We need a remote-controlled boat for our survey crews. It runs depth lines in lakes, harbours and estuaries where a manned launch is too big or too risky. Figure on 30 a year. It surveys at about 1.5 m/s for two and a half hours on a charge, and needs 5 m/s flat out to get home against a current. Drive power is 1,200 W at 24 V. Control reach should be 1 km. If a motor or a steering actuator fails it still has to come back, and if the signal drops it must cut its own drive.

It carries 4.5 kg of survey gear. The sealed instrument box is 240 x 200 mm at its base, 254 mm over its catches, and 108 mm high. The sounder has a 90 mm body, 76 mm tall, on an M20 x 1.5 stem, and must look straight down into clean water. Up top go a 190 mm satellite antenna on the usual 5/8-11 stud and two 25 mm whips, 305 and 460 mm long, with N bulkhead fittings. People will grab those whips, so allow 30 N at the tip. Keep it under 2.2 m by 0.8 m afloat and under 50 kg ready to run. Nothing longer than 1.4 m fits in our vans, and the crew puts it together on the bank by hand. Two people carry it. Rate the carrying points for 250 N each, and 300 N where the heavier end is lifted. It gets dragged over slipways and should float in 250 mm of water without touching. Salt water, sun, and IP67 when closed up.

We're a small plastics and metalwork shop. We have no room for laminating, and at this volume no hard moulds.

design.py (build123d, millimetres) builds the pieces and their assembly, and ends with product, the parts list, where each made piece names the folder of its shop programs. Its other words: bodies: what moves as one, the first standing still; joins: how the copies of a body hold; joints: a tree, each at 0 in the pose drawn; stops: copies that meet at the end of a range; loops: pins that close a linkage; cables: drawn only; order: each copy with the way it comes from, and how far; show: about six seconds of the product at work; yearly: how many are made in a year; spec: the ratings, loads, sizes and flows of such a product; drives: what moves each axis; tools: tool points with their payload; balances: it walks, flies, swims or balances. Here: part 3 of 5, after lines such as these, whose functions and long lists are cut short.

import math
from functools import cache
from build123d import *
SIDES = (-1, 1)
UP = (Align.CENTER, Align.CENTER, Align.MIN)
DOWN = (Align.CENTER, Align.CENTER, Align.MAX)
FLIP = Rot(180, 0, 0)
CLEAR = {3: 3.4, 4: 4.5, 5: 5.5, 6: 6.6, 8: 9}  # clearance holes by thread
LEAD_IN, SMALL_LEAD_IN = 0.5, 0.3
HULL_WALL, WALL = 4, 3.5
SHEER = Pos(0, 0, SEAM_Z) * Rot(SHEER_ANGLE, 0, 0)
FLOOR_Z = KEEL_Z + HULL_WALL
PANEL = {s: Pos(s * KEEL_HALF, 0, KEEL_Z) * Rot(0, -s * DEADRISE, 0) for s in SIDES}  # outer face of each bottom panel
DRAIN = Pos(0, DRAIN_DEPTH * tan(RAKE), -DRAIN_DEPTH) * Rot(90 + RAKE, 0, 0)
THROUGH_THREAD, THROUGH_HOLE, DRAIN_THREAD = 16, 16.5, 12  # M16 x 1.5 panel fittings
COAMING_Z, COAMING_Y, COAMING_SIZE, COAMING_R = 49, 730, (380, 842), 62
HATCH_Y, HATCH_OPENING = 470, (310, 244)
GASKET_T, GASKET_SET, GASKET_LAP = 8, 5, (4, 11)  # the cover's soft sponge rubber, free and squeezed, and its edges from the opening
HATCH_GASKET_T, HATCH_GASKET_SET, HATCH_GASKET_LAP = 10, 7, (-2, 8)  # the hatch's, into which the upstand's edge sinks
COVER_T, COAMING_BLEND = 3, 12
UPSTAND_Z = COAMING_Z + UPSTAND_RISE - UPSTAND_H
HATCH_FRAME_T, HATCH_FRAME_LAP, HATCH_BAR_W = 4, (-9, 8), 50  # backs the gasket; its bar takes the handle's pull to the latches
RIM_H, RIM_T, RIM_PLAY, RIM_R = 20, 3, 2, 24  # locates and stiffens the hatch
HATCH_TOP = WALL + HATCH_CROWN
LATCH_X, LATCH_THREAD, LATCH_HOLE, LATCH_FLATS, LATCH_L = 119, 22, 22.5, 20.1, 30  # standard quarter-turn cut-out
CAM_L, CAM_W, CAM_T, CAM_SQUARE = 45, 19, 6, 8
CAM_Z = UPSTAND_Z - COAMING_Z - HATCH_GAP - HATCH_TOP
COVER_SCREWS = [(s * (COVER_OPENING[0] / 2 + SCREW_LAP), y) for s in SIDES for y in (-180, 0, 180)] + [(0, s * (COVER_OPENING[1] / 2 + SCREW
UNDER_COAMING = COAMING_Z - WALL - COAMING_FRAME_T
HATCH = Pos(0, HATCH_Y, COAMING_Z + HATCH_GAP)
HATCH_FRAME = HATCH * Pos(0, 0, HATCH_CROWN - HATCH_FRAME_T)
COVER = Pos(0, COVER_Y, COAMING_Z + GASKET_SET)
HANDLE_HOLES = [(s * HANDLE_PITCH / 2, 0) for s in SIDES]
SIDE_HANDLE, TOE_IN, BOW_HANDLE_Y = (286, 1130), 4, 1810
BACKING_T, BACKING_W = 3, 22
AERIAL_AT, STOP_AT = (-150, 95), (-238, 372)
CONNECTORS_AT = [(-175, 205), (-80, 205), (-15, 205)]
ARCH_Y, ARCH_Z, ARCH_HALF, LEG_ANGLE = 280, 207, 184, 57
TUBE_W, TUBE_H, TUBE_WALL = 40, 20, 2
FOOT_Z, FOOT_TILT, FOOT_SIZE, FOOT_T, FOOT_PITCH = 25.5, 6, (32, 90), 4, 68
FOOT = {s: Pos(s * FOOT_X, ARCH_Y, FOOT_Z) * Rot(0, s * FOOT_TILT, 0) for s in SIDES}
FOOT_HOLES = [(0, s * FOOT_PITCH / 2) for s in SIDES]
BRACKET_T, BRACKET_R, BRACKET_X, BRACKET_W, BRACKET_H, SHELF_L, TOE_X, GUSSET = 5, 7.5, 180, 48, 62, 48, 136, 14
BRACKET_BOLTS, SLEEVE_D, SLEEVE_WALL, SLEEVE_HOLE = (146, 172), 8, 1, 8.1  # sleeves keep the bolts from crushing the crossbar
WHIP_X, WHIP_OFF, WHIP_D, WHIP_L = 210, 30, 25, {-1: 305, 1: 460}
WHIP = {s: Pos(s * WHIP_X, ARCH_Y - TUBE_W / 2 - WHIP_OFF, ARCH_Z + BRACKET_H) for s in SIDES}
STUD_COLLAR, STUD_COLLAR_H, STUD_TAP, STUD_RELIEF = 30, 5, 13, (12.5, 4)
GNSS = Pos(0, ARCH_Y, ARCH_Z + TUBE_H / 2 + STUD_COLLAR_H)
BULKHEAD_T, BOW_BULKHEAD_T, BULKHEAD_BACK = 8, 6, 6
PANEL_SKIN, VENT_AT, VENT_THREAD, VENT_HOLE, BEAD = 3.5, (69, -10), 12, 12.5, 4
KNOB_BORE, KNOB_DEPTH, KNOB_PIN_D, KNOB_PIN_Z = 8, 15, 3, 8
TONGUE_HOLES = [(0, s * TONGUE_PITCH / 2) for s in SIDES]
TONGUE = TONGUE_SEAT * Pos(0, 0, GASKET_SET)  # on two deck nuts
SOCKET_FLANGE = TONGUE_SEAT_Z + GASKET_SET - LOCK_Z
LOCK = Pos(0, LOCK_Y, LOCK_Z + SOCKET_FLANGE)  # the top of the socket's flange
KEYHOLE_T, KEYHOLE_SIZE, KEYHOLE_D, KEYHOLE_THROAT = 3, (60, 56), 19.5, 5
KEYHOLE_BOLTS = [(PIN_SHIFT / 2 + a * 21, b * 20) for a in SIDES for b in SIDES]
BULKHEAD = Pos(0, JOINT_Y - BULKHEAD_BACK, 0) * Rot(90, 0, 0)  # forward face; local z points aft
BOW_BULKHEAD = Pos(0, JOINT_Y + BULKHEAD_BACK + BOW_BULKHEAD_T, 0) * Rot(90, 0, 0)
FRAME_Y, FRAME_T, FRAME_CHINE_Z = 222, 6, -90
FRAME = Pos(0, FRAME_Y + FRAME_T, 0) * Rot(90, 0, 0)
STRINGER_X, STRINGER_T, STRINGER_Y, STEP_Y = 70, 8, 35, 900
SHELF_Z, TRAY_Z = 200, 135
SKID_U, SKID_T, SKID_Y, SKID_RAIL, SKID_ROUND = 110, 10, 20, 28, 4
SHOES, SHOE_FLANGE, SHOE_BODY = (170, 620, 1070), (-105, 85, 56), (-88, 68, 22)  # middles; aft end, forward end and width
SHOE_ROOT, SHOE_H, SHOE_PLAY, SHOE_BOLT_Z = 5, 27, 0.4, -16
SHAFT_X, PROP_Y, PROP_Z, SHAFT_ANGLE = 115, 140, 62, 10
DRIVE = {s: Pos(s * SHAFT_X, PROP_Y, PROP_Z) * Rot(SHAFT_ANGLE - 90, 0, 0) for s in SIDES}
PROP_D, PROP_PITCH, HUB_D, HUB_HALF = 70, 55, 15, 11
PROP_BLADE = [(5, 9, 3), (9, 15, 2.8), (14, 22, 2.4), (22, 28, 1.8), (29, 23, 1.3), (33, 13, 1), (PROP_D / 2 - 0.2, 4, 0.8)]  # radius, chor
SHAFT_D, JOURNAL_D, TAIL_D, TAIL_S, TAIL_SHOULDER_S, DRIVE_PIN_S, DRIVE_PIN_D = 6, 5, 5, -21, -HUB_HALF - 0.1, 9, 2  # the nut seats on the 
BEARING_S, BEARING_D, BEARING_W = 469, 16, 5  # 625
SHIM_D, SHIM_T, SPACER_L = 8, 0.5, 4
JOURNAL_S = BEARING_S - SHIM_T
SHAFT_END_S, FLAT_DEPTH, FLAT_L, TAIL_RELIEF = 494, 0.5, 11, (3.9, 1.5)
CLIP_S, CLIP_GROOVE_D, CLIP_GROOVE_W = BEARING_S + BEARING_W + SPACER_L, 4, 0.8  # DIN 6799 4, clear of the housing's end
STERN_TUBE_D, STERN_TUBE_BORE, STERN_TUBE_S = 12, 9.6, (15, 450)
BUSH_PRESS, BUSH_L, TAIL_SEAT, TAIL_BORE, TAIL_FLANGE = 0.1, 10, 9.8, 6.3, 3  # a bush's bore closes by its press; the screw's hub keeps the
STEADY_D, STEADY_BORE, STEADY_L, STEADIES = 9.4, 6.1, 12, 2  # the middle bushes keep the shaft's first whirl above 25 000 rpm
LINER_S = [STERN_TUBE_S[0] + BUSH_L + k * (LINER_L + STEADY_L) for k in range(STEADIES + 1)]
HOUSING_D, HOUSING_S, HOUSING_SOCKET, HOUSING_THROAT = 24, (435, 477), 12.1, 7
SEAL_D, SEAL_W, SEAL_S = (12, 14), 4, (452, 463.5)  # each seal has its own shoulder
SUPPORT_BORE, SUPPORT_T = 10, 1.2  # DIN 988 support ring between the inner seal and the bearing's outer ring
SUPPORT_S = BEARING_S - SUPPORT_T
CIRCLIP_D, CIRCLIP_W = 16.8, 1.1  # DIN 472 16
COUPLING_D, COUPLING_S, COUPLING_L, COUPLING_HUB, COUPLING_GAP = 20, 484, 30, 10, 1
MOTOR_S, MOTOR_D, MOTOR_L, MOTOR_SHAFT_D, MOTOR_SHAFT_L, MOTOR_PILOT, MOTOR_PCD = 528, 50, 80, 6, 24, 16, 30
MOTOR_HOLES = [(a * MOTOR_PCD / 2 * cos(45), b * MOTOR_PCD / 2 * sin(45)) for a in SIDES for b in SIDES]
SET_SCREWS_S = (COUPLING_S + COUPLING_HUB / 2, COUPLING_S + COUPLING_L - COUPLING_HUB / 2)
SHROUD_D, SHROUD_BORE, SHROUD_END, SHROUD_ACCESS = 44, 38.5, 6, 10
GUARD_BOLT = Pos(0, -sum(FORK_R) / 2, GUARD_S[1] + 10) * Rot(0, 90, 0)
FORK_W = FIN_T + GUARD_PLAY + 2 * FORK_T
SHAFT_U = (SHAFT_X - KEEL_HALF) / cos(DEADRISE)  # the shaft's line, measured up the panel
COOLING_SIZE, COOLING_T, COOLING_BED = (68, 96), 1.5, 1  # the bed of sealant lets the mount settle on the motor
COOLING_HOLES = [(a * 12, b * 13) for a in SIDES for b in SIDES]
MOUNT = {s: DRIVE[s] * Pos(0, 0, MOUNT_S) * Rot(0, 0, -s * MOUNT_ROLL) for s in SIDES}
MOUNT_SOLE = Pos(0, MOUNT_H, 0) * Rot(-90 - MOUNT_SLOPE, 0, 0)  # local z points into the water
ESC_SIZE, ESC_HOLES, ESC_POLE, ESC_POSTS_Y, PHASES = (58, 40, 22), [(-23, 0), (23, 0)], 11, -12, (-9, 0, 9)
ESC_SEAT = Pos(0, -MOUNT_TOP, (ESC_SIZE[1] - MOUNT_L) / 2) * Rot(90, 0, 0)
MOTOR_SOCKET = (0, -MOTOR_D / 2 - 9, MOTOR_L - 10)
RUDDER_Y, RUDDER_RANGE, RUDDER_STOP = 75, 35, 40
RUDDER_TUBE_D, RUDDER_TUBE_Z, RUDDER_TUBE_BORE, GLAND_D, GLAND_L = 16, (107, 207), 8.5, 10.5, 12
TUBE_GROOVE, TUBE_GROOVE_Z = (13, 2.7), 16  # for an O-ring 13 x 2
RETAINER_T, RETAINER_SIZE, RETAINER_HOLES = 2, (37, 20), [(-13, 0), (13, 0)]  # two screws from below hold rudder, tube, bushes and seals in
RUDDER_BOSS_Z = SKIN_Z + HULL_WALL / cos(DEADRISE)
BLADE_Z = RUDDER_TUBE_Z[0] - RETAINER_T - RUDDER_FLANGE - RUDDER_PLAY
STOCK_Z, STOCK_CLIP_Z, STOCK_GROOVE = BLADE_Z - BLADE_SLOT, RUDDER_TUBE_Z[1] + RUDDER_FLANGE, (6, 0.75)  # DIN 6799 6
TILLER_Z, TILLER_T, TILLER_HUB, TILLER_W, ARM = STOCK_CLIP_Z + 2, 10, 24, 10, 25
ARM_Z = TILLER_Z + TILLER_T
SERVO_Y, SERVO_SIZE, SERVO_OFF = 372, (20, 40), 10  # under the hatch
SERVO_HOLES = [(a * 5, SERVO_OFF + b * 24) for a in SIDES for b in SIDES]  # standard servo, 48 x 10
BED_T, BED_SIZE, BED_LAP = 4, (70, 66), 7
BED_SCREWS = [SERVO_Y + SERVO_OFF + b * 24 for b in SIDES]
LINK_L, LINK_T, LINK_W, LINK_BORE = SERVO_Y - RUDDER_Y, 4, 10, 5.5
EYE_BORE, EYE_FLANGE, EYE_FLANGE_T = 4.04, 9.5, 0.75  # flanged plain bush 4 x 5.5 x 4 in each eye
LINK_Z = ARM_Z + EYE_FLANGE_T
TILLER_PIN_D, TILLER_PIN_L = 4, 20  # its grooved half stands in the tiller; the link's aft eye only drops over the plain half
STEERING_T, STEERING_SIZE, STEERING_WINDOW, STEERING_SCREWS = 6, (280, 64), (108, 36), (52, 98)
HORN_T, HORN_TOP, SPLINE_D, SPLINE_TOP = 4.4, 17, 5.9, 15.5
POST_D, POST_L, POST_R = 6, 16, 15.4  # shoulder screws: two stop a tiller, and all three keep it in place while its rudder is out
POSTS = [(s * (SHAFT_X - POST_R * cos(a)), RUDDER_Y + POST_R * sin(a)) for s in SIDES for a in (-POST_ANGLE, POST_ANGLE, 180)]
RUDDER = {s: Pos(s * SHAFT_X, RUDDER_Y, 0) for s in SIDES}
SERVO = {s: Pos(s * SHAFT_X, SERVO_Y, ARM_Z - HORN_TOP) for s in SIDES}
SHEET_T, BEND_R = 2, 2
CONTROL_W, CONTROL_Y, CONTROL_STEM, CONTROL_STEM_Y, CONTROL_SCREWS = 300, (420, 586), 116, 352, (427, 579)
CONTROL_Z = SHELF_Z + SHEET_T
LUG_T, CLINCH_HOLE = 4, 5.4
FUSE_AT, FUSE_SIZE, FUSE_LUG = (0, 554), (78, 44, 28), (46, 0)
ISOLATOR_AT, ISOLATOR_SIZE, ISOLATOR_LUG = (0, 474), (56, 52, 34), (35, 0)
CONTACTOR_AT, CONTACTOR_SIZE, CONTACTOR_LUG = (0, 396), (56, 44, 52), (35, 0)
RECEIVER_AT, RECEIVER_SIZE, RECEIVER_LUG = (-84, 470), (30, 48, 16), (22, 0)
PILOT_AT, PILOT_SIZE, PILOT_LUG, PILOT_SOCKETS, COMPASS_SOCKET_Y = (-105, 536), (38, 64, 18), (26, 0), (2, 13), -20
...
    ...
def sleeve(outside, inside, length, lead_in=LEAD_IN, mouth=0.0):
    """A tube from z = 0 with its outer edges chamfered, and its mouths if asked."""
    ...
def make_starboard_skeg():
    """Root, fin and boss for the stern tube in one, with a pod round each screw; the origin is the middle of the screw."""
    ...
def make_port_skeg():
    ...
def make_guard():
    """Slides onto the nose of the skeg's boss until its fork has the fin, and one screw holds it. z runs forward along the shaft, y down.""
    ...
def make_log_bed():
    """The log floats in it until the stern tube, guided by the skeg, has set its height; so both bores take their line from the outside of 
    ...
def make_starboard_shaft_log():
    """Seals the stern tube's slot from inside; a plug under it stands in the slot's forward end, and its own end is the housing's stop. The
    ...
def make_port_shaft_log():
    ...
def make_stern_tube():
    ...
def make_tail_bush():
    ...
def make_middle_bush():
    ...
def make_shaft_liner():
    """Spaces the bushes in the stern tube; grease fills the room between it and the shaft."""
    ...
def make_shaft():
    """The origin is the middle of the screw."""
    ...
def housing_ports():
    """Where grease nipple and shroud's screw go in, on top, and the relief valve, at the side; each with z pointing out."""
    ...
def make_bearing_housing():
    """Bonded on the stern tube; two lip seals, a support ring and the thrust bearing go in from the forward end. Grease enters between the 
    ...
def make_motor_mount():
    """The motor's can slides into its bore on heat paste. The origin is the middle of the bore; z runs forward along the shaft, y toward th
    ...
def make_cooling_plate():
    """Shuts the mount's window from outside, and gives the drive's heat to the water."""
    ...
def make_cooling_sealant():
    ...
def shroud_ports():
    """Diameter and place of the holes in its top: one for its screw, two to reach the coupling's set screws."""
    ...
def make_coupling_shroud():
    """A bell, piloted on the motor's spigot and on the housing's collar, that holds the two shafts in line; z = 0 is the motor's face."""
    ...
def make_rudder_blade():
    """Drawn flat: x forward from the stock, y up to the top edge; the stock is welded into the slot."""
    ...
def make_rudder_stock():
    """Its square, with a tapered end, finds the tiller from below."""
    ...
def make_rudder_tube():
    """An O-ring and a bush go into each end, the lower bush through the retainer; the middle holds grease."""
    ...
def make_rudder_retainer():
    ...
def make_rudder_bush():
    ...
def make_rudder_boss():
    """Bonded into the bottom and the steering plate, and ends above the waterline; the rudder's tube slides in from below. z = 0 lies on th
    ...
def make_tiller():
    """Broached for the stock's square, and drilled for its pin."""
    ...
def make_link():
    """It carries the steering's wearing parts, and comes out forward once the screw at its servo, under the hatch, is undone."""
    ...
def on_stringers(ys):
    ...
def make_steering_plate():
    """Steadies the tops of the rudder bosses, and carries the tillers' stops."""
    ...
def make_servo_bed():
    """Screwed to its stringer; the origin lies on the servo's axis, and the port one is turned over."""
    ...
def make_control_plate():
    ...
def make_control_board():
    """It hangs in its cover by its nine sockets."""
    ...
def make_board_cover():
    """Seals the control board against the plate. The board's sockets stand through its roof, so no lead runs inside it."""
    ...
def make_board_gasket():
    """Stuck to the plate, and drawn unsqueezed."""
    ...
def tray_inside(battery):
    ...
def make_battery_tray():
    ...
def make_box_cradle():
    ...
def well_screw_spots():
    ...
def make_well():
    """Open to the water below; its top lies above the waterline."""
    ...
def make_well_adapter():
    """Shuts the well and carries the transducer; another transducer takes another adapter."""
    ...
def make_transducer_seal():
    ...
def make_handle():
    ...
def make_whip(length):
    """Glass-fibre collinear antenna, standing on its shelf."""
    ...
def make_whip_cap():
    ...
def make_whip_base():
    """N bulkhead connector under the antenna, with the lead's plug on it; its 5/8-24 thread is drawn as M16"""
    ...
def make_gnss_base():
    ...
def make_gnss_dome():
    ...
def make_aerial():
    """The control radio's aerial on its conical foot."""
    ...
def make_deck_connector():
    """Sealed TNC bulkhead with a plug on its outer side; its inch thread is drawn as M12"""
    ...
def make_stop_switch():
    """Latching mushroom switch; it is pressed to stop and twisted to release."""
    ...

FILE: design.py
def make_latch_housing():
    with BuildPart() as housing:
        add(turned((12, 4), (25, 4), (28, 2), (28, 0), (LATCH_THREAD, 0), (LATCH_THREAD, -LATCH_L), (12, -LATCH_L)))
        with Locations(*[(0, s * (LATCH_FLATS / 2 + 1.9), 0) for s in SIDES]):
            Box(LATCH_THREAD, 4, LATCH_L, align=DOWN, mode=Mode.SUBTRACT)
    return housing.part


def make_latch_spindle():
    """Wing grip and spindle, with a square for the cam."""
    with BuildPart() as spindle:
        add(turned((0, CAM_Z), (15, CAM_Z), (15, -LATCH_L - 0.1), (11.9, -LATCH_L - 0.1), (11.9, 4), (24, 4), (24, 7), (0, 7)))
        with BuildSketch(Plane.XY.offset(7)):
            SlotOverall(28, 7)
        extrude(amount=7)
        with Locations((0, 0, CAM_Z)):
            Box(CAM_SQUARE, CAM_SQUARE, CAM_T, align=DOWN)
        bore([Pos(0, 0, CAM_Z - CAM_T)], 6, 14)
    return spindle.part


def make_latch_cam():
    """Drawn shut, along +x under its strike."""
    with BuildPart() as cam:
        with BuildSketch(Plane.XY.offset(CAM_Z)):
            with Locations(((CAM_L - CAM_W / 2) / 2, 0)):
                SlotOverall(CAM_L + CAM_W / 2, CAM_W)
            Rectangle(CAM_SQUARE, CAM_SQUARE, mode=Mode.SUBTRACT)
        extrude(amount=-CAM_T)
    return cam.part


def make_vent():
    """A membrane that passes air but no water."""
    with BuildPart() as vent:
        add(turned((5, -10), (VENT_THREAD, -10), (VENT_THREAD, 0), (15, 0), (15, 6), (13, 7), (0, 7), (0, 2), (5, 2)))
        with BuildSketch():
            RegularPolygon(8.5, 6, major_radius=False)
        extrude(amount=3)
    return vent.part


def make_lock_knob():
    with BuildPart() as knob:
        add(turned((0, KNOB_DEPTH), (KNOB_BORE, KNOB_DEPTH), (KNOB_BORE, 0), (18, 0), (15, 4), (15, 17), (32, 21), (32, 29), (26, 32), (0, 32)))
        with Locations((0, 0, 15)), PolarLocations(19, 6):
            Cylinder(5, 20, align=UP, mode=Mode.SUBTRACT)
        bore([Pos(0, 0, KNOB_PIN_Z) * Rot(90, 0, 0)], KNOB_PIN_D, 2 * KNOB_BORE)
    return knob.part


def make_drain_socket():
    with BuildPart() as socket:
        with BuildSketch():
            Ellipse(21, 11.5)
        extrude(amount=3)
        Cylinder(THROUGH_THREAD / 2, 15, align=DOWN)
        Cylinder(DRAIN_THREAD / 2, 40, mode=Mode.SUBTRACT)
    return socket.part


def make_drain_plug():
    with BuildPart() as plug:
        add(turned((0, -10), (DRAIN_THREAD, -10), (DRAIN_THREAD, 3), (18, 3), (18, 6), (0, 6)))
        with BuildSketch(Plane.XY.offset(6)):
            SlotOverall(17, 4)
        extrude(amount=8)
    return plug.part


# ---------------------------------------------------------------- Bought units inside

def make_propeller(hand):
    """Three blades; hand = 1 turns clockwise, seen from aft, to go ahead."""
    with BuildPart() as blade:
        for r, chord, thick in PROP_BLADE:
            pitch = math.degrees(math.atan(PROP_PITCH / (2 * math.pi * r)))
            with BuildSketch(Plane.YZ.offset(r)):
                Ellipse(chord / 2, thick / 2, rotation=hand * pitch)
        loft()
    with BuildPart() as screw:
        Cylinder(HUB_D / 2, 2 * HUB_HALF)
        chamfer(screw.edges().sort_by(Axis.Z)[0], 1.5)
        with PolarLocations(0, 3):
            add(blade.part)
        Cylinder(SHAFT_D / 2 + 0.02, 2 * HUB_HALF, mode=Mode.SUBTRACT)
        with Locations((0, 0, DRIVE_PIN_S - DRIVE_PIN_D / 2)):
            Box(DRIVE_PIN_D + 0.05, HUB_D, HUB_HALF, align=UP, mode=Mode.SUBTRACT)
    return screw.part


def make_lip_seal(d):
    return turned((d, 0), (d, SEAL_W), (SHAFT_D + 1.5, SEAL_W), (SHAFT_D, 1), (SHAFT_D + 1, 0.3), (SHAFT_D + 2.6, 0.3), (SHAFT_D + 2.6, SEAL_W - 1.2), (d - 1.6, SEAL_W - 1.2), (d - 1.6, 0))


def make_grease_nipple():
    with BuildPart() as nipple:
        add(turned((2, -5.5), (6, -5.5), (6, 3), (4.6, 4.5), (4.6, 6), (6.5, 7.5), (6.5, 8.3), (4.4, 10), (0, 10), (0, 8), (2, 8)))
        with BuildSketch():
            RegularPolygon(3.5, 6, major_radius=False)
            Circle(1, mode=Mode.SUBTRACT)
        extrude(amount=3)
    return nipple.part


def make_relief_valve():
    """A sprung plunger shuts its passage; the grease leaves by the holes in its side."""
    with BuildPart() as valve:
        add(turned((3, -5.5), (6, -5.5), (6, 0), (7, 0), (7, 10), (6, 11), (0, 11), (0, 8), (3, 8)))
        with BuildSketch():
            RegularPolygon(4, 6, major_radius=False)
            Circle(1.5, mode=Mode.SUBTRACT)
        extrude(amount=4)
        bore([Pos(0, 0, 6.5) * Rot(90, 0, 0)], 2)
    return valve.part


def make_support_ring():
    return sleeve(BEARING_D - 0.1, SUPPORT_BORE, SUPPORT_T, 0)


def make_shim(length):
    return sleeve(SHIM_D, JOURNAL_D + 0.05, length, 0)


def make_bearing_inner():
    return sleeve(8.5, JOURNAL_D, BEARING_W, 0)


def make_bearing_outer():
    return sleeve(BEARING_D, 8.6, BEARING_W, 0.3)


def make_circlip():
    with BuildPart() as clip:
        add(sleeve(CIRCLIP_D, 12.8, 1, 0))
        Box(4, CIRCLIP_D, 1, align=(Align.CENTER, Align.MAX, Align.MIN), mode=Mode.SUBTRACT)
    return clip.part


def make_e_clip(groove):
    outside, mouth = {4: (9, 3.34), 6: (12, 5.26)}[groove]
    with BuildPart() as clip:
        add(sleeve(outside, groove, 0.7, 0))
        Box(mouth, outside, 0.7, align=(Align.CENTER, Align.MIN, Align.MIN), mode=Mode.SUBTRACT)
    return clip.part


def jaws(turn):
    """Two of the coupling's four jaws, standing on z = 0."""
    with BuildPart() as pair:
        with BuildSketch():
            with PolarLocations(COUPLING_D / 2, 2, turn):
                Rectangle(COUPLING_D / 2, 6)
            Circle(COUPLING_D / 2, mode=Mode.INTERSECT)
        extrude(amount=COUPLING_L - 2 * COUPLING_HUB - COUPLING_GAP)
    return pair.part


def make_coupling_hub(shaft_d, turn):
    with BuildPart() as hub:
        add(sleeve(COUPLING_D, shaft_d, COUPLING_HUB, 0))
        with Locations((0, 0, COUPLING_HUB)):
            add(jaws(turn))
        with Locations(Pos(0, 0, COUPLING_HUB / 2) * Rot(90, 0, 0)):
            Cylinder(1.5, COUPLING_D, align=UP, mode=Mode.SUBTRACT)
    return hub.part


def make_coupling_spider():
    with BuildPart() as spider:
        add(sleeve(COUPLING_D - 0.4, 7, COUPLING_L - 2 * COUPLING_HUB - COUPLING_GAP, 0))
        add([jaws(0), jaws(90)], mode=Mode.SUBTRACT)
    return spider.part


def make_motor_case():
    """The stator in its smooth, closed can, from the face at z = 0; the phase sockets stand at the far end."""
    with BuildPart() as can:
        Cylinder(MOTOR_D / 2, MOTOR_L, align=UP)
        chamfer(can.edges().filter_by(GeomType.CIRCLE), 1)
        Cylinder(MOTOR_PILOT / 2 - 0.02, 3, align=DOWN)
        with Locations(MOTOR_SOCKET):
            Box(26, 14, 14, align=(Align.CENTER, Align.MIN, Align.CENTER))
        with Locations((0, 0, 10)):
            Cylinder(12.5, MOTOR_L - 20, align=UP, mode=Mode.SUBTRACT)
        with Locations((0, 0, MOTOR_L - 3)):
            Cylinder(MOTOR_SHAFT_D / 2 + 0.02, MOTOR_L, align=DOWN, mode=Mode.SUBTRACT)
        with Locations(*MOTOR_HOLES):
            Cylinder(2, 8, align=UP, mode=Mode.SUBTRACT)
    return can.part


def make_motor_rotor():
    with BuildPart() as rotor:
        add(turned((0, -MOTOR_SHAFT_L), (MOTOR_SHAFT_D - 1, -MOTOR_SHAFT_L), (MOTOR_SHAFT_D, 0.5 - MOTOR_SHAFT_L), (MOTOR_SHAFT_D, 10.1), (24, 10.1), (24, MOTOR_L - 10.1),
                   (MOTOR_SHAFT_D, MOTOR_L - 10.1), (MOTOR_SHAFT_D, MOTOR_L - 4), (0, MOTOR_L - 4)))
        with Locations((0, FLAT_DEPTH - MOTOR_SHAFT_D / 2, -MOTOR_SHAFT_L)):
            Box(MOTOR_SHAFT_D, MOTOR_SHAFT_D, FLAT_L, align=(Align.CENTER, Align.MAX, Align.MIN), mode=Mode.SUBTRACT)
    return rotor.part


def make_servo_case():
    """The origin lies on the output's axis, under the mounting ears."""
    with BuildPart() as case:
        with BuildSketch(Plane.XY.offset(-27)):
            with Locations((0, SERVO_OFF)):
                RectangleRounded(*SERVO_SIZE, 1.5)
        extrude(amount=38)
        with BuildSketch():
            with Locations((0, SERVO_OFF)):
                RectangleRounded(SERVO_SIZE[0] - 1, SERVO_SIZE[1] + 15, 2)
            with Locations(*SERVO_HOLES):
                Circle(CLEAR[3] / 2, mode=Mode.SUBTRACT)
        extrude(amount=2.5)
        Cylinder(7, 12.5, align=UP)
        with Locations((0, 0, 2)):
            Cylinder(SPLINE_D / 2 + 0.03, 12, align=UP, mode=Mode.SUBTRACT)
    return case.part


def spline():
    """The servo's output spline, 25 teeth, drawn as a hexagon"""
    with BuildSketch(Plane.XY.offset(HORN_TOP - HORN_T)) as teeth:
        RegularPolygon(SPLINE_D / 2, 6)
    return teeth.sketch


def make_servo_output():
    with BuildPart() as output:
        add(turned((0, 2), (SPLINE_D, 2), (SPLINE_D, HORN_TOP - HORN_T), (0, HORN_TOP - HORN_T)))
        extrude(spline(), amount=SPLINE_TOP - HORN_TOP + HORN_T)
        bore([Pos(0, 0, SPLINE_TOP)], 3, 6)
    return output.part

def make_servo_horn():
    with BuildPart() as horn:
        with BuildSketch(Plane.XY.offset(HORN_TOP)):
            Circle(6)
            with Locations((0, ARM / 2)):
                SlotCenterToCenter(ARM, 8, rotation=90)
            with Locations((0, ARM)):
                Circle(1.5, mode=Mode.SUBTRACT)
            Circle(CLEAR[3] / 2, mode=Mode.SUBTRACT)
        extrude(amount=-HORN_T)
        extrude(spline(), amount=SPLINE_TOP - HORN_TOP + HORN_T, mode=Mode.SUBTRACT)
    return horn.part


def make_link_bush():
    """z = 0 is the face of its flange, which runs on the arm."""
    return turned((EYE_BORE + 2 * SMALL_LEAD_IN, 0), (EYE_FLANGE, 0), (EYE_FLANGE, EYE_FLANGE_T), (LINK_BORE, EYE_FLANGE_T), (LINK_BORE, LINK_T - SMALL_LEAD_IN), (LINK_BORE - SMALL_LEAD_IN, LINK_T),
                  (EYE_BORE, LINK_T), (EYE_BORE, SMALL_LEAD_IN))


def unit(size, lug, terminals=(), radius=4):
    """A box with two lugs; terminals are (x, y, way, diameter) of the keyed sockets and ring lugs on its sides."""
    with BuildPart() as box:
        with BuildSketch():
            RectangleRounded(*size[:2], radius)
        extrude(amount=size[2])
        chamfer(box.edges().group_by(Axis.Z)[-1], 1)
        with BuildSketch():
            SlotCenterToCenter(2 * lug[0], 12)
            with GridLocations(2 * lug[0], 0, 2, 1):
                Circle(CLEAR[4] / 2, mode=Mode.SUBTRACT)
        extrude(amount=LUG_T)
        for x, y, way, d in terminals:
            with Locations(Plane((x, y, TERMINAL_Z), z_dir=(*way, 0))):
                Cylinder(d / 2, 2 * TERMINAL_L)
    return box.part


def terminals(size, fore=(), aft=(), d=8):
    return [(x, way * size[1] / 2, (0, way), d) for way, row in ((1, fore), (-1, aft)) for x in row]


def both_poles(size):
    return terminals(size, (-PLUS_POLE, PLUS_POLE), (-PLUS_POLE, PLUS_POLE))


def esc_terminals():
    """Diameter and mouth of its three phases, aft, and of minus, pulse and plus, on top; each has z pointing out."""
    return [*[(7, Pos(x, -ESC_SIZE[1] / 2 - TERMINAL_L, ESC_SIZE[2] / 2) * Rot(90, 0, 0)) for x in PHASES],
            *[(d, Pos(x, ESC_POSTS_Y, ESC_SIZE[2] + TERMINAL_L / 2)) for d, x in ((7, -ESC_POLE), (4, 0), (7, ESC_POLE))]]


def make_speed_controller():
    """Potted in a flat-bottomed case, which lies on heat paste."""
    with BuildPart() as esc:
        with BuildSketch():
            RectangleRounded(*ESC_SIZE[:2], 4)
            with Locations(*ESC_HOLES):
                Circle(CLEAR[4] / 2, mode=Mode.SUBTRACT)
        extrude(amount=ESC_SIZE[2])
        for d, mouth in esc_terminals():
            with Locations(mouth):
                Cylinder(d / 2, TERMINAL_L + 1, align=DOWN)
    return esc.part


def make_fuse_block():
    poles = [s * x for s in SIDES for x in (PLUS_POLE, MINUS_IN, MINUS_OUT)]
    with BuildPart() as block:
        add(unit(FUSE_SIZE, FUSE_LUG, terminals(FUSE_SIZE, poles, (-PLUS_POLE, PLUS_POLE)) + terminals(FUSE_SIZE, (), (-TAP,), 4)))
        with Locations((0, 0, FUSE_SIZE[2])), GridLocations(3 * PLUS_POLE, 0, 2, 1):
            Box(14, 34, 6, align=UP)
    return block.part


def make_fuse_holder():
    return unit(HOLDER_SIZE, HOLDER_LUG, terminals(HOLDER_SIZE, (-SIGNAL_POLE, 0, SIGNAL_POLE), (), 4), 2)


def make_board_socket():
    """z = 0 is the shoulder that seals under the cover's roof; its contacts aren't drawn"""
    mouth, floor = HOOD_THREAD_L, CONTACT_Z
    with BuildPart() as socket:
        add(turned((0, -HOOD_SOCKET_H), (HOOD_SOCKET_D, -HOOD_SOCKET_H), (HOOD_SOCKET_D, 0), (HOOD_THREAD, 0), (HOOD_THREAD, mouth - LEAD_IN), (HOOD_THREAD - LEAD_IN, mouth),
                   (HOOD_PLUG_THREAD, mouth), (HOOD_PLUG_THREAD, floor), (0, floor)))
        with Locations((0, 0, -HOOD_SOCKET_H)), GridLocations(SOLDER_LEG_PITCH, 0, 2, 1):
            Cylinder(SOLDER_LEG_D / 2, SOLDER_LEG_L, align=DOWN)
    return socket.part


def make_board_plug():
    """Keyed, and moulded round its lead, which runs through it to the socket's contacts; z = 0 bears on the socket's mouth."""
    with BuildPart() as plug:
        add(turned(*shank(HOOD_PLUG_THREAD, HOOD_PLUG_DEPTH), (9.5, 0), (9.5, 7), (8, 7), (8, 8), (9, 8), (9, HOOD_PLUG_H - 8), (6, HOOD_PLUG_H), (0, HOOD_PLUG_H)))
        bore([Pos()], HOOD_PLUG_BORE, HOOD_PLUG_H)
    return plug.part


def make_light_pipe():
    return turned((0, -PIPE_L), (PIPE_D - 1, -PIPE_L), (PIPE_D, 0.5 - PIPE_L), (PIPE_D, 0), (9, 0), (9, 1), (6, 2), (0, 2))


def make_cable_clip():
    """The leads run along y, and are pushed in through the slit."""
    with BuildPart() as clip:
        with BuildSketch():
            RectangleRounded(*CLIP_SIZE, 1)
        extrude(amount=CLIP_WALL)
        with BuildSketch(Plane.XZ):
            with Locations((0, CLIP_MIDDLE)):
                Rectangle(CLIP_SIZE[0], 2 * CLIP_MIDDLE)
                Rectangle(*CLIP_ROOM, mode=Mode.SUBTRACT)
            with Locations((0, 2 * CLIP_MIDDLE)):
                Rectangle(2, 3 * CLIP_WALL, mode=Mode.SUBTRACT)
        extrude(amount=CLIP_SIZE[1] / 4, both=True)
    return clip.part


def make_isolator():
    with BuildPart() as switch:
        add(unit(ISOLATOR_SIZE, ISOLATOR_LUG, both_poles(ISOLATOR_SIZE) + terminals(ISOLATOR_SIZE, (), (-TAP,), 4), 6))
        with Locations((0, 0, ISOLATOR_SIZE[2])):
            Cylinder(21, 8, align=UP)
            Box(10, 46, 24, align=UP)
    return switch.part


def make_contactor():
    return unit(CONTACTOR_SIZE, CONTACTOR_LUG, both_poles(CONTACTOR_SIZE) + terminals(CONTACTOR_SIZE, (TAP,), (), 5), 6)


def make_receiver():
    return unit(RECEIVER_SIZE, RECEIVER_LUG, terminals(RECEIVER_SIZE, (), (-SIGNAL_POLE, SIGNAL_POLE), 6))


def make_autopilot():
    return unit(PILOT_SIZE, PILOT_LUG, terminals(PILOT_SIZE, PILOT_SOCKETS, (), 6) + [(-PILOT_SIZE[0] / 2, COMPASS_SOCKET_Y, (-1, 0), 6)])


def make_compass():
    with BuildPart() as compass:
        add(unit(COMPASS_SIZE, COMPASS_LUG))
        Cylinder(3, COMPASS_SIZE[2] + TERMINAL_L, align=UP)
    return compass.part


def make_battery_pack():
    """Twenty D cells in a case; the sockets for load and charger face inboard."""
    with BuildPart() as pack:
        Box(*PACK_SIZE, align=UP)
        fillet(pack.edges(), 4)
        with Locations(*[(-PACK_SIZE[0] / 2, s * PACK_PLUG_Y, PACK_PLUG_Z) for s in SIDES]):
            Box(16, PLUG_SIZE[1] - 4, PLUG_SIZE[2] - 3, mode=Mode.SUBTRACT)
    return pack.part


def make_battery_plug():
    """XT90, keyed; it goes in along +x."""
    with BuildPart() as plug:
        Box(*PLUG_SIZE, align=(Align.MAX, Align.CENTER, Align.CENTER))
        chamfer(plug.edges().filter_by(Axis.X).group_by(Axis.Y)[0], 1.4)
        Box(8, PLUG_SIZE[1] - 4, PLUG_SIZE[2] - 3 + PLUG_GRIP, align=(Align.MIN, Align.CENTER, Align.CENTER))
    return plug.part


def make_instrument_box():
    """Sounder, satellite receiver, logger, data radio and their battery in a sealed case."""
    w, l, h = BOX_SIZE
    with BuildPart() as case:
        with Locations((0, 0, BOX_FEET)):
            Box(w, l, h, align=UP)
        fillet(case.edges().filter_by(Axis.Z), 16)
        fillet(case.edges().group_by(Axis.Z)[-1], 6)
        with GridLocations(w - 36, l - 36, 2, 2):
            Cylinder(9, BOX_FEET, align=UP)
        with BuildSketch(Plane.XY.offset(h - 22)):
            RectangleRounded(w + 6, l, 16)
        extrude(amount=6)
        with Locations((0, 0, h - 19)), GridLocations(w + 6, l / 2, 2, 2):
            Box(8, 26, 36)
        with Locations(*[Pos(x, -l / 2, BOX_SOCKET_Z) * Rot(90, 0, 0) for x in (*BOX_SOCKETS, POSITION_SOCKET)], Pos(SOUNDER_SOCKET[0], l / 2, SOUNDER_SOCKET[1]) * Rot(-90, 0, 0)):
            Cylinder(7.5, 18, align=UP)
    return case.part


def strap(width, low, high):
    """A closed loop of webbing in the XZ plane, with its buckle on top."""
    with BuildPart() as loop:
        with BuildSketch(Plane.XZ):
            with Locations((0, (low + high) / 2)):
                RectangleRounded(width + 2 * STRAP_T, high - low + 2 * STRAP_T, 0.2 + STRAP_T)
                RectangleRounded(width, high - low, 0.2, mode=Mode.SUBTRACT)
        extrude(amount=STRAP_W / 2, both=True)
        with Locations((0, 0, high + STRAP_T)):
            Box(30, STRAP_W + 6, 6, align=UP)
    return loop.part


def make_box_strap():
    return strap(tray_inside(False)[1] + 2 * SHEET_T, -SHEET_T, BOX_FEET + BOX_SIZE[2])


def make_battery_strap():
    return strap(PACK_SIZE[0] + TRAY_PLAY / 2 + SHEET_T, -SHEET_T, PACK_SIZE[2])


def make_transducer():
    """z = 0 is the shoulder that bears on the seal."""
    return turned((0, -SOUNDER_H), (SOUNDER_D - 4, -SOUNDER_H), (SOUNDER_D, 2 - SOUNDER_H), (SOUNDER_D, -6), (SOUNDER_D - 12, 0), (STEM_D, 0), (STEM_D, STEM_L), (12, STEM_L), (9, STEM_L + 8), (0, STEM_L + 8))


# ---------------------------------------------------------------- Standard parts

def socket_head(corners, key, top, depth):
    with BuildPart() as screw:
        add(turned(*corners))
        with BuildSketch(Plane.XY.offset(top)):
            RegularPolygon(key / 2, 6, major_radius=False)
        extrude(amount=-depth, mode=Mode.SUBTRACT)
    return screw.part


def shank(d, length):
    return [(0, -length), (0.77 * d, -length), (d, 0.12 * d - length), (d, 0)]


@cache
def make_cap_screw(d, length):
    head, key = {3: (5.5, 2.5), 4: (7, 3), 5: (8.5, 4), 8: (13, 6)}[d]
    return socket_head([*shank(d, length), (head, 0), (head, 0.9 * d), (head - 0.2 * d, d), (0, d)], key, d, 0.55 * d)


@cache
def make_button_screw(d, length):
    head, key, h = {3: (5.7, 2, 1.65), 4: (7.6, 2.5, 2.2), 5: (9.5, 3, 2.75), 6: (10.5, 4, 3.3), 8: (14, 5, 4.4)}[d]
    return socket_head([*shank(d, length), (head, 0), (head, 0.15 * h), (0.9 * head, 0.4 * h), (1.25 * key, h), (0, h)], key, h, 0.6 * h)


@cache
def make_set_screw(d, length):
    return socket_head([*shank(d, length), (0, 0)], d / 2, 0, 2.3)


@cache
def make_tapping_screw(d, length):
    with BuildPart() as screw:
        add(turned((0, -length), (0.2 * d, -length), (d, 0.8 * d - length), (d, 0), (1.9 * d, 0), (1.9 * d, 0.48 * d), (1.25 * d, 0.83 * d), (0, 0.83 * d)))
        with Locations((0, 0, 0.83 * d)), PolarLocations(0, 2, 0, 180):
            Box(d, 0.2 * d, 0.45 * d, align=DOWN, mode=Mode.SUBTRACT)
    return screw.part


def make_shoulder_screw(d, length):
    """z = 0 is the shoulder."""
    screw, threaded, head, h, key = {4: (3, 6, 7, 3, 2), 6: (5, 9.5, 10, 4.5, 3)}[d]
    return socket_head([*shank(screw, threaded), (d, 0), (d, length), (head, length), (head, length + h), (0, length + h)], key, length + h, 0.6 * h)


def make_thumb_screw():
    return turned(*shank(5, 12), (10, 0), (10, 7), (19, 7.5), (20, 8), (20, 11), (19, 11.5), (0, 11.5))


def hexagon_nut(d, flats, height, collar=0.0):
    with BuildPart() as nut:
        with BuildSketch():
            RegularPolygon(flats / 2, 6, major_radius=False)
        extrude(amount=height)
        add(turned((0, 0), (flats, 0), (1.16 * flats, 0.06 * flats), (1.16 * flats, height - 0.06 * flats), (flats, height), (0, height)), mode=Mode.INTERSECT)
        if collar:
            add(turned((0, height), (0.94 * flats, height), (0.8 * flats, collar), (0, collar)))
        bore([Pos()], d, height + collar)
    return nut.part


@cache
def make_locknut(d):
    return hexagon_nut(d, *{4: (7, 3.2, 5), 5: (8, 4.7, 6.2), 8: (13, 6.8, 9.2)}[d])


@cache
def make_thin_nut(d):
    return hexagon_nut(d, *{10: (13, 2.5), 12: (18, 6), 16: (24, 8), 20: (30, 10), 22: (28, 5)}[d])


@cache
def make_washer(d, wide=False):
    inside, outside, t = ({5: (5.3, 15, 1.2), 8: (8.4, 24, 2)} if wide else {5: (5.3, 10, 1)})[d]
    return sleeve(outside, inside, t, 0)


def make_clinch_nut():
    return turned((4, -0.9), (CLINCH_HOLE, -0.9), (CLINCH_HOLE, 0), (7.9, 0), (7.9, 2), (4, 2))


def make_insert(length=8):
    return turned((4, 0), (INSERT_HOLE, 0), (INSERT_HOLE, -length), (4, -length))


def make_pin(d, length):
    with BuildPart() as pin:
        Cylinder(d / 2, length, align=UP)
        chamfer(pin.edges().filter_by(GeomType.CIRCLE), d / 10)
    return pin.part


def make_o_ring(inside, cord):
    with BuildPart() as ring:
        Torus((inside + cord) / 2, cord / 2)
    return ring.part


# ---------------------------------------------------------------- Assembly

def along(s, side):
    """The place s along a shaft."""
    return DRIVE[side] * Pos(0, 0, s)


def z(height):
    return Pos(0, 0, height)


UPRIGHT = Rot(0, 0, 90) * Rot(90, 0, 0)  # stands a flat-drawn plate fore and aft
SIDEWAYS = Rot(90, 0, 0)
UNDER_DECK, UNDER_HATCH = z(-WALL - BACKING_T), z(-WALL - HATCH_FRAME_T)
HANDLE_SEATS = [SHEER * p for p in (side_handle_seat(-1), side_handle_seat(1), seat(0, BOW_HANDLE_Y, True), HATCH * z(HATCH_TOP))]
LATCH_SEATS = [SHEER * HATCH * Pos(s * LATCH_X, 0, HATCH_TOP) * Rot(0, 0, 90 - 90 * s) for s in SIDES]
COAX_SEATS = [SHEER * seat(*at) for at in (AERIAL_AT, *CONNECTORS_AT)]
FOOT_BOLTS = [SHEER * FOOT[s] * Pos(*p) for s in SIDES for p in FOOT_HOLES]
BRACKET = SHEER * Pos(0, ARCH_Y - TUBE_W / 2, ARCH_Z)
ARCH_BOLTS = [BRACKET * Pos(s * x, 0, 0) * SIDEWAYS for s in SIDES for x in BRACKET_BOLTS]
KEYHOLES = [SHEER * BULKHEAD * p for p in keyhole_places()]
PINS = [SHEER * BOW_BULKHEAD * p for p in keyhole_places()]
VENTS = [SHEER * BULKHEAD * vent_place(False) * z(BULKHEAD_T - PANEL_SKIN) * FLIP, SHEER * BOW_BULKHEAD * vent_place(True) * z(PANEL_SKIN)]
SHOE_BOLTS = [p * Pos(0, 0, SHOE_BOLT_Z) * Rot(0, math.copysign(90, p.position.X), 0) for p in shoe_places()]
GUARD_BOLTS = [DRIVE[s] * GUARD_BOLT * Rot(0, 90 - 90 * s, 0) for s in SIDES]
MOTOR_SEAT = {s: along(MOTOR_S, s) * Rot(0, 0, s * 90) for s in SIDES}  # its sockets face outboard
COOLING = {s: MOUNT[s] * MOUNT_SOLE for s in SIDES}
ESC = {s: MOUNT[s] * ESC_SEAT for s in SIDES}
RETAINER_BOLTS = [RUDDER[s] * Pos(*p, RUDDER_TUBE_Z[0]) * FLIP for s in SIDES for p in RETAINER_HOLES]
INBOARD = {s: Rot(0, 0, s * 90) for s in SIDES}  # turns an arm from forward to inboard
TILLER = {s: RUDDER[s] * z(TILLER_Z + TILLER_T / 2) for s in SIDES}
RUDDER_ENDS = [RUDDER[s] * p for s in SIDES for p in (z(RUDDER_TUBE_Z[0] - RETAINER_T) * FLIP, z(RUDDER_TUBE_Z[1]))]
LINK_ENDS = [Pos(s * (SHAFT_X - ARM), y, ARM_Z) for s in SIDES for y in (RUDDER_Y, SERVO_Y)]
COMPASS_BOLTS = [SHEER * FRAME * p for p in COMPASS_HOLES]
COVER_BOLTS = [SHEER * COVER * Pos(*p) for p in COVER_SCREWS]
TONGUE_BOLTS = [SHEER * TONGUE * Pos(*p) for p in TONGUE_HOLES]
PLUGS = {s: PACK[s] * Pos(-PACK_SIZE[0] / 2, -s * PACK_PLUG_Y, PACK_PLUG_Z) for s in SIDES}


def copies(piece, places):
    return [place * piece for place in places]


def pair(piece, place):
    return [place(s) * piece for s in SIDES]


if __name__ == "__main__":
    assembly = Compound(children=[
        SHEER * make_hull(),  # Hull-1
        SHEER * make_deck(),  # Deck-1
        SHEER * make_fender(),  # Fender-1
        SHEER * BULKHEAD * make_bulkhead(),  # Bulkhead-1
        SHEER * BULKHEAD * make_sealant(),  # Sealant-1
        *copies(make_vent(), VENTS),  # Vent
        *copies(make_thin_nut(12), [p * z(-PANEL_SKIN) * FLIP for p in VENTS]),  # Vent nut
        SHEER * FRAME * make_frame(),  # Frame-1
        SHEER * FRAME * make_frame_sealant(),  # Frame sealant-1
        *copies(make_insert(FRAME_T), COMPASS_BOLTS),  # Compass insert
        SHEER * FRAME * COMPASS_SEAT * make_compass(),  # Compass-1
        *copies(make_button_screw(4, 10), [p * z(LUG_T) for p in COMPASS_BOLTS]),  # Compass screw
        *pair(make_stringer(), lambda s: Pos(s * STRINGER_X, 0, FLOOR_Z) * UPRIGHT),  # Stringer
        *pair(make_skid(), lambda s: PANEL[s] * Pos(s * SKID_U, 0, 0) * UPRIGHT),  # Skid
        *copies(make_skid_shoe(), shoe_places()),  # Skid shoe
        *copies(make_button_screw(5, 30), [p * z(SHOE_BODY[2] / 2) for p in SHOE_BOLTS]),  # Skid screw
        *copies(make_locknut(5), [p * FLIP * z(SHOE_BODY[2] / 2) for p in SHOE_BOLTS]),  # Skid nut
        SHEER * DRAIN * make_drain_socket(),  # Drain socket-1
        SHEER * DRAIN * make_drain_plug(),  # Drain plug-1
        SHEER * DRAIN * z(-HULL_WALL) * FLIP * make_thin_nut(16),  # Drain nut-1

        Pos(-SHAFT_X, PROP_Y, PROP_Z) * make_port_skeg(),  # Port skeg-1
        Pos(SHAFT_X, PROP_Y, PROP_Z) * make_starboard_skeg(),  # Starboard skeg-1
        Pos(-SHAFT_X, PROP_Y, PROP_Z) * make_port_shaft_log(),  # Port shaft log-1
        Pos(SHAFT_X, PROP_Y, PROP_Z) * make_starboard_shaft_log(),  # Starboard shaft log-1
        *pair(make_log_bed(), lambda s: PANEL[s] * Pos(s * SHAFT_U, 0, HULL_WALL)),  # Log bed
        *copies(make_washer(5, True), [p * z(HULL_WALL) for p in skeg_screw_places()]),  # Skeg washer
        *copies(make_tapping_screw(4.2, 16), [p * z(HULL_WALL + 1.2) for p in skeg_screw_places()]),  # Skeg screw
        *pair(make_guard(), DRIVE.get),  # Guard
        *copies(make_button_screw(4, 20), [p * z(FORK_W / 2) for p in GUARD_BOLTS]),  # Guard screw
        *copies(make_locknut(4), [p * FLIP * z(FORK_W / 2) for p in GUARD_BOLTS]),  # Guard nut
        *pair(make_stern_tube(), lambda s: along(STERN_TUBE_S[0], s)),  # Stern tube
        *copies(make_shaft_liner(), [along(at, s) for s in SIDES for at in LINER_S]),  # Shaft liner
        *copies(make_middle_bush(), [along(at - STEADY_L, s) * Rot(0, 0, -90) for s in SIDES for at in LINER_S[1:]]),  # Middle bush
        *pair(make_tail_bush(), lambda s: along(STERN_TUBE_S[0], s) * Rot(0, 0, -90) * FLIP),  # Tail bush
        *pair(make_bearing_housing(), lambda s: along(HOUSING_S[0], s)),  # Bearing housing
        *pair(make_grease_nipple(), lambda s: along(HOUSING_S[0], s) * housing_ports()[0]),  # Grease nipple
        *pair(make_relief_valve(), lambda s: along(HOUSING_S[0], s) * housing_ports()[2]),  # Relief valve
        *pair(make_lip_seal(SEAL_D[0]), lambda s: along(SEAL_S[0], s)),  # Lip seal
        *pair(make_lip_seal(SEAL_D[1]), lambda s: along(SEAL_S[1], s)),  # Inner lip seal
        *pair(make_support_ring(), lambda s: along(SUPPORT_S, s)),  # Support ring
        *pair(make_shim(SHIM_T), lambda s: along(JOURNAL_S, s)),  # Shim
        *pair(make_shim(SPACER_L), lambda s: along(BEARING_S + BEARING_W, s)),  # Bearing spacer
        *pair(make_bearing_outer(), lambda s: along(BEARING_S, s)),  # Bearing outer ring
        *pair(make_bearing_inner(), lambda s: along(BEARING_S, s)),  # Bearing inner ring
        *pair(make_circlip(), lambda s: along(BEARING_S + BEARING_W + 0.05, s)),  # Circlip
        *pair(make_shaft(), lambda s: along(0, s)),  # Shaft
        *pair(make_e_clip(CLIP_GROOVE_D), lambda s: along(CLIP_S + 0.05, s)),  # E-clip
        *pair(make_pin(DRIVE_PIN_D, 14), lambda s: along(DRIVE_PIN_S, s) * SIDEWAYS * z(-7)),  # Drive pin
        along(0, -1) * make_propeller(-1),  # Port propeller-1
        along(0, 1) * make_propeller(1),  # Starboard propeller-1
        *pair(make_washer(5), lambda s: along(TAIL_SHOULDER_S, s) * FLIP),  # Tail washer
        *pair(make_locknut(5), lambda s: along(TAIL_SHOULDER_S - 1, s) * FLIP),  # Tail nut
        *pair(make_coupling_hub(JOURNAL_D, 0), lambda s: along(COUPLING_S, s)),  # Shaft hub
        *pair(make_coupling_spider(), lambda s: along(COUPLING_S + COUPLING_HUB, s)),  # Coupling spider
        *pair(make_coupling_hub(MOTOR_SHAFT_D, 90), lambda s: along(COUPLING_S + COUPLING_L, s) * Rot(0, 180, 0)),  # Motor hub
        *pair(make_set_screw(3, 6), lambda s: along(SET_SCREWS_S[0], s) * SIDEWAYS * z(JOURNAL_D / 2 - FLAT_DEPTH + 6)),  # Coupling screw
        *pair(make_set_screw(3, 6), lambda s: along(SET_SCREWS_S[1], s) * SIDEWAYS * z(MOTOR_SHAFT_D / 2 - FLAT_DEPTH + 6)),  # Coupling screw
        *pair(make_motor_mount(), MOUNT.get),  # Motor mount
        *pair(make_motor_case(), MOTOR_SEAT.get),  # Motor stator
        *pair(make_motor_rotor(), lambda s: along(MOTOR_S, s)),  # Motor rotor
        *pair(make_coupling_shroud(), lambda s: along(MOTOR_S, s)),  # Coupling shroud
        *pair(make_button_screw(4, 8), lambda s: along(MOTOR_S, s) * shroud_ports()[0][1]),  # Shroud screw
        *copies(make_cap_screw(4, 12), [along(MOTOR_S - SHROUD_END, s) * Pos(*p) * FLIP for s in SIDES for p in MOTOR_HOLES]),  # Motor screw
        *pair(make_cooling_plate(), COOLING.get),  # Cooling plate
        *pair(make_cooling_sealant(), COOLING.get),  # Cooling sealant
        *copies(make_button_screw(4, 10), [COOLING[s] * Pos(*p, COOLING_T) for s in SIDES for p in COOLING_HOLES]),  # Mount screw
        *pair(make_speed_controller(), ESC.get),  # Speed controller
        *copies(make_cap_screw(4, 30), [ESC[s] * Pos(*p, ESC_SIZE[2]) for s in SIDES for p in ESC_HOLES]),  # Controller screw

        *pair(make_rudder_boss(), lambda s: RUDDER[s] * z(RUDDER_BOSS_Z) * Rot(0, 0, 90 - 90 * s)),  # Rudder boss
        *copies(make_insert(), RETAINER_BOLTS),  # Boss insert
        *pair(make_rudder_tube(), lambda s: RUDDER[s] * z(RUDDER_TUBE_Z[0])),  # Rudder tube
        *pair(make_o_ring(TUBE_GROOVE[0], 2), lambda s: RUDDER[s] * z(RUDDER_TUBE_Z[0] + TUBE_GROOVE_Z + TUBE_GROOVE[1] / 2)),  # Tube O-ring
        *pair(make_rudder_retainer(), lambda s: RUDDER[s] * z(RUDDER_TUBE_Z[0] - RETAINER_T)),  # Rudder retainer
        *copies(make_button_screw(4, 10), [p * z(RETAINER_T) for p in RETAINER_BOLTS]),  # Retainer screw
        *copies(make_o_ring(8, 1.5), [p * z(-(GLAND_L + BUSH_L) / 2) for p in RUDDER_ENDS]),  # Rudder O-ring
        *copies(make_rudder_bush(), RUDDER_ENDS),  # Rudder bush
        *pair(make_rudder_blade(), lambda s: RUDDER[s] * z(BLADE_Z) * UPRIGHT),  # Rudder blade
        *pair(make_rudder_stock(), lambda s: RUDDER[s] * z(STOCK_Z)),  # Rudder stock
        *pair(make_e_clip(STOCK_GROOVE[0]), lambda s: RUDDER[s] * z(STOCK_CLIP_Z + 0.03)),  # Stock clip
        *pair(make_tiller(), lambda s: TILLER[s] * INBOARD[s]),  # Tiller
        *copies(make_pin(TILLER_PIN_D, TILLER_PIN_L), [p * z(-TILLER_T) for p in LINK_ENDS[::2]]),  # Tiller pin
        z(SHELF_Z) * make_steering_plate(),  # Steering plate-1
        *copies(make_shoulder_screw(POST_D, POST_L), [Pos(*p, SHELF_Z + STEERING_T) for p in POSTS]),  # Stop post
        *pair(make_servo_bed(), lambda s: SERVO[s] * z(-BED_T / 2) * Rot(0, 90 - 90 * s, 0) * z(-BED_T / 2)),  # Servo bed
        *copies(make_tapping_screw(3.5, 16), [Pos(*p, SHELF_Z + BED_T) for p in on_stringers(BED_SCREWS)]),  # Bed screw
        *pair(make_servo_case(), SERVO.get),  # Servo
        *pair(make_servo_output(), lambda s: SERVO[s] * INBOARD[s]),  # Servo output
        *pair(make_servo_horn(), lambda s: SERVO[s] * INBOARD[s]),  # Servo horn
        *pair(make_button_screw(3, 6), lambda s: SERVO[s] * z(HORN_TOP)),  # Horn screw
        *copies(make_cap_screw(3, 6), [SERVO[s] * Pos(*p, 2.5) for s in SIDES for p in SERVO_HOLES]),  # Servo screw
        *copies(make_link_bush(), LINK_ENDS),  # Link bush
        *pair(make_link(), lambda s: Pos(s * (SHAFT_X - ARM), RUDDER_Y + LINK_L / 2, LINK_Z) * Rot(0, 0, 90)),  # Link
        *copies(make_shoulder_screw(4, 5), LINK_ENDS[1::2]),  # Link screw
        *copies(make_tapping_screw(3.5, 16), [Pos(*p, SHELF_Z + STEERING_T) for p in on_stringers(STEERING_SCREWS)]),  # Steering plate screw

        z(SHELF_Z) * make_control_plate(),  # Control plate-1
        *copies(make_clinch_nut(), [Pos(*p, SHELF_Z) * FLIP for p in UNIT_SCREWS]),  # Unit nut

        *copies(make_tapping_screw(3.5, 16), [Pos(*p, CONTROL_Z) for p in on_stringers(CONTROL_SCREWS)]),  # Control plate screw
        *copies(make_cable_clip(), [*PACK_CLIP.values(), *COAX_CLIPS, SIDE_CLIP]),  # Cable clip
        Pos(*FUSE_AT, CONTROL_Z) * make_fuse_block(),  # Fuse block-1
        Pos(*ISOLATOR_AT, CONTROL_Z) * make_isolator(),  # Main switch-1
        Pos(*HOLDER_AT, CONTROL_Z) * make_fuse_holder(),  # Fuse holder-1
        Pos(*CONTACTOR_AT, CONTROL_Z) * make_contactor(),  # Contactor-1
        Pos(*RECEIVER_AT, CONTROL_Z) * make_receiver(),  # Receiver-1
        Pos(*PILOT_AT, CONTROL_Z) * make_autopilot(),  # Autopilot-1
        *copies(make_button_screw(4, 10), [Pos(*p, CONTROL_Z + LUG_T) for p in UNIT_SCREWS]),  # Unit screw
        BOARD * make_control_board(),  # Control board-1
        BOARD_SEAT * make_board_gasket(),  # Board gasket-1
        BOARD_SEAT * make_board_cover(),  # Board cover-1
        *copies(make_board_socket(), [ROOF * Pos(*p) for p in POWER_SOCKETS.values()]),  # Power socket
        *copies(make_board_socket(), [ROOF * Pos(*p) for p in SIGNAL_SOCKETS.values()]),  # Board socket
        *copies(make_thin_nut(HOOD_THREAD), [ROOF * Pos(*p, HOOD_WALL) for p in SOCKETS.values()]),  # Board socket nut
        *copies(make_board_plug(), [ROOF * Pos(*p, HOOD_THREAD_L) for p in POWER_SOCKETS.values()]),  # Power plug
        *copies(make_board_plug(), [ROOF * Pos(*p, HOOD_THREAD_L) for p in SIGNAL_SOCKETS.values()]),  # Board plug
        BOARD_SEAT * Pos(*LAMP_AT, HOOD_H) * make_light_pipe(),  # Light pipe-1

        WELL * make_well(),  # Well-1
        *copies(make_insert(), [ADAPTER * Pos(*p) for p in well_screw_spots()]),  # Well insert
        ADAPTER * make_well_adapter(),  # Well adapter-1
        ADAPTER * z(ADAPTER_GROOVE_Z - ADAPTER_GROOVE[1] / 2) * make_o_ring(95, 3),  # Well O-ring-1
        SOUNDER * make_transducer(),  # Transducer-1
        SOUNDER * make_transducer_seal(),  # Transducer seal-1
        ADAPTER * z(ADAPTER_FLOOR_Z) * make_thin_nut(20),  # Transducer nut-1
        *copies(make_cap_screw(4, 20), [ADAPTER * Pos(*p, ADAPTER_T) for p in well_screw_spots()]),  # Well screw
        Pos(0, WELL_Y, TRAY_Z) * make_battery_tray(),  # Battery tray-1
        Pos(0, BOX_Y, SHELF_Z) * make_box_cradle(),  # Box cradle-1
        *copies(make_tapping_screw(3.5, 16), [Pos(*p, TRAY_Z + SHEET_T) for p in on_stringers(TRAY_SCREWS)]),  # Tray screw
        *copies(make_tapping_screw(3.5, 16), [Pos(*p, SHELF_Z + SHEET_T) for p in on_stringers(CRADLE_SCREWS)]),  # Tray screw
        *pair(make_battery_pack(), PACK.get),  # Battery pack
        *pair(make_battery_plug(), PLUGS.get),  # Battery plug
        *pair(make_battery_strap(), lambda s: PACK[s] * Pos(TRAY_PLAY / 4 + SHEET_T / 2, 0, 0)),  # Battery strap
        BOX * make_instrument_box(),  # Instrument box-1
        BOX * Rot(0, 0, 90) * make_box_strap(),  # Box strap-1

        SHEER * z(UNDER_COAMING) * make_coaming_frame(),  # Coaming frame-1
        *copies(make_deck_nut(), COVER_BOLTS + TONGUE_BOLTS),  # Deck nut
        SHEER * Pos(0, HATCH_Y, UPSTAND_Z) * make_upstand(),  # Upstand-1
        SHEER * Pos(0, HATCH_Y, COAMING_Z) * make_upstand_sealant(),  # Upstand sealant-1
        SHEER * COVER * z(-GASKET_T) * make_cover_gasket(),  # Cover gasket-1
        SHEER * COVER * make_cover(),  # Cover-1
        *copies(make_washer(5), [p * z(COVER_T) for p in COVER_BOLTS]),  # Cover washer
        *copies(make_thumb_screw(), [p * z(COVER_T + 1) for p in COVER_BOLTS]),  # Thumb screw
        SHEER * HATCH_FRAME * z(-HATCH_GASKET_T) * make_hatch_gasket(),  # Hatch gasket-1
        SHEER * HATCH * make_hatch(),  # Hatch-1
        SHEER * HATCH_FRAME * z(-RIM_H) * make_hatch_rim(),  # Hatch rim-1
        SHEER * HATCH_FRAME * make_hatch_frame(),  # Hatch frame-1
        *copies(make_latch_housing(), LATCH_SEATS),  # Latch housing
        *copies(make_latch_spindle(), LATCH_SEATS),  # Latch spindle
        *copies(make_latch_cam(), LATCH_SEATS),  # Latch cam
        *copies(make_button_screw(6, 10), [p * z(CAM_Z - CAM_T) * FLIP for p in LATCH_SEATS]),  # Cam screw
        *copies(make_thin_nut(22), [p * UNDER_HATCH * FLIP for p in LATCH_SEATS]),  # Latch nut
        *copies(make_handle(), HANDLE_SEATS),  # Handle
        *copies(make_handle_backing(), [p * UNDER_DECK for p in HANDLE_SEATS[:3]]),  # Handle backing
        *copies(make_button_screw(6, 16), [p * Pos(*h) * under * FLIP for p, under in zip(HANDLE_SEATS, 3 * [UNDER_DECK] + [UNDER_HATCH]) for h in HANDLE_HOLES]),  # Handle screw
        COAX_SEATS[0] * make_aerial(),  # Control aerial-1
        *copies(make_deck_connector(), COAX_SEATS[1:]),  # Deck connector
        *copies(make_thin_nut(12), [p * z(-WALL) * FLIP for p in COAX_SEATS]),  # Connector nut
        SHEER * seat(*STOP_AT) * make_stop_switch(),  # Stop switch-1
        SHEER * seat(*STOP_AT) * z(-WALL) * FLIP * make_thin_nut(22),  # Switch nut-1

        SHEER * Pos(0, ARCH_Y, ARCH_Z) * make_crossbar(),  # Crossbar-1
        *pair(make_arch_leg(), lambda s: SHEER * Pos(s * ARCH_HALF, ARCH_Y, ARCH_Z) * Rot(0, 0, 90 - 90 * s) * Rot(0, LEG_ANGLE, 0)),  # Arch leg
        *pair(make_arch_foot(), lambda s: SHEER * FOOT[s]),  # Arch foot
        *pair(make_foot_backing(), lambda s: SHEER * FOOT[s] * UNDER_DECK * Rot(0, 0, 90)),  # Foot backing
        *copies(make_button_screw(5, 20), [p * z(FOOT_T) for p in FOOT_BOLTS]),  # Foot screw
        *copies(make_locknut(5), [p * UNDER_DECK * FLIP for p in FOOT_BOLTS]),  # Foot nut
        BRACKET * make_port_bracket(),  # Port bracket-1
        BRACKET * make_starboard_bracket(),  # Starboard bracket-1
        *copies(make_crossbar_sleeve(), [p * z(-TUBE_W) for p in ARCH_BOLTS]),  # Crossbar sleeve
        *copies(make_cap_screw(5, 55), [p * z(BRACKET_T) for p in ARCH_BOLTS]),  # Bracket screw
        *copies(make_washer(5), [p * z(-TUBE_W) * FLIP for p in ARCH_BOLTS]),  # Bracket washer
        *copies(make_locknut(5), [p * z(-TUBE_W - 1) * FLIP for p in ARCH_BOLTS]),  # Bracket nut
        SHEER * WHIP[-1] * make_whip(WHIP_L[-1]),  # Port antenna-1
        SHEER * WHIP[-1] * z(WHIP_L[-1]) * make_whip_cap(),  # Port antenna cap-1
        SHEER * WHIP[-1] * make_whip_base(),  # Port antenna base-1
        SHEER * WHIP[1] * make_whip(WHIP_L[1]),  # Starboard antenna-1
        SHEER * WHIP[1] * z(WHIP_L[1]) * make_whip_cap(),  # Starboard antenna cap-1
        SHEER * WHIP[1] * make_whip_base(),  # Starboard antenna base-1
        *pair(make_thin_nut(16), lambda s: SHEER * WHIP[s] * z(-BRACKET_T) * FLIP),  # Antenna nut
        SHEER * GNSS * z(-STUD_COLLAR_H) * make_antenna_stud(),  # Antenna stud-1
        SHEER * GNSS * z(-STUD_COLLAR_H - TUBE_WALL) * FLIP * make_button_screw(8, 12),  # Stud screw-1
        SHEER * GNSS * make_gnss_base(),  # Positioning antenna base-1
        SHEER * GNSS * make_gnss_dome(),  # Positioning antenna dome-1

        *copies(make_keyhole_plate(), [p * z(-KEYHOLE_T) for p in KEYHOLES]),  # Keyhole plate
        *copies(make_button_screw(5, 20), [p * Pos(*b, -KEYHOLE_T) * FLIP for p in KEYHOLES for b in KEYHOLE_BOLTS]),  # Keyhole screw
        *copies(make_washer(5), [p * Pos(*b, BULKHEAD_T) for p in KEYHOLES for b in KEYHOLE_BOLTS]),  # Keyhole washer
        *copies(make_locknut(5), [p * Pos(*b, BULKHEAD_T + 1) for p in KEYHOLES for b in KEYHOLE_BOLTS]),  # Keyhole nut
        SHEER * LOCK * make_lock_socket(),  # Lock socket-1
        SHEER * LOCK * z(-SOCKET_FLANGE) * UNDER_DECK * make_socket_backing(),  # Socket backing-1
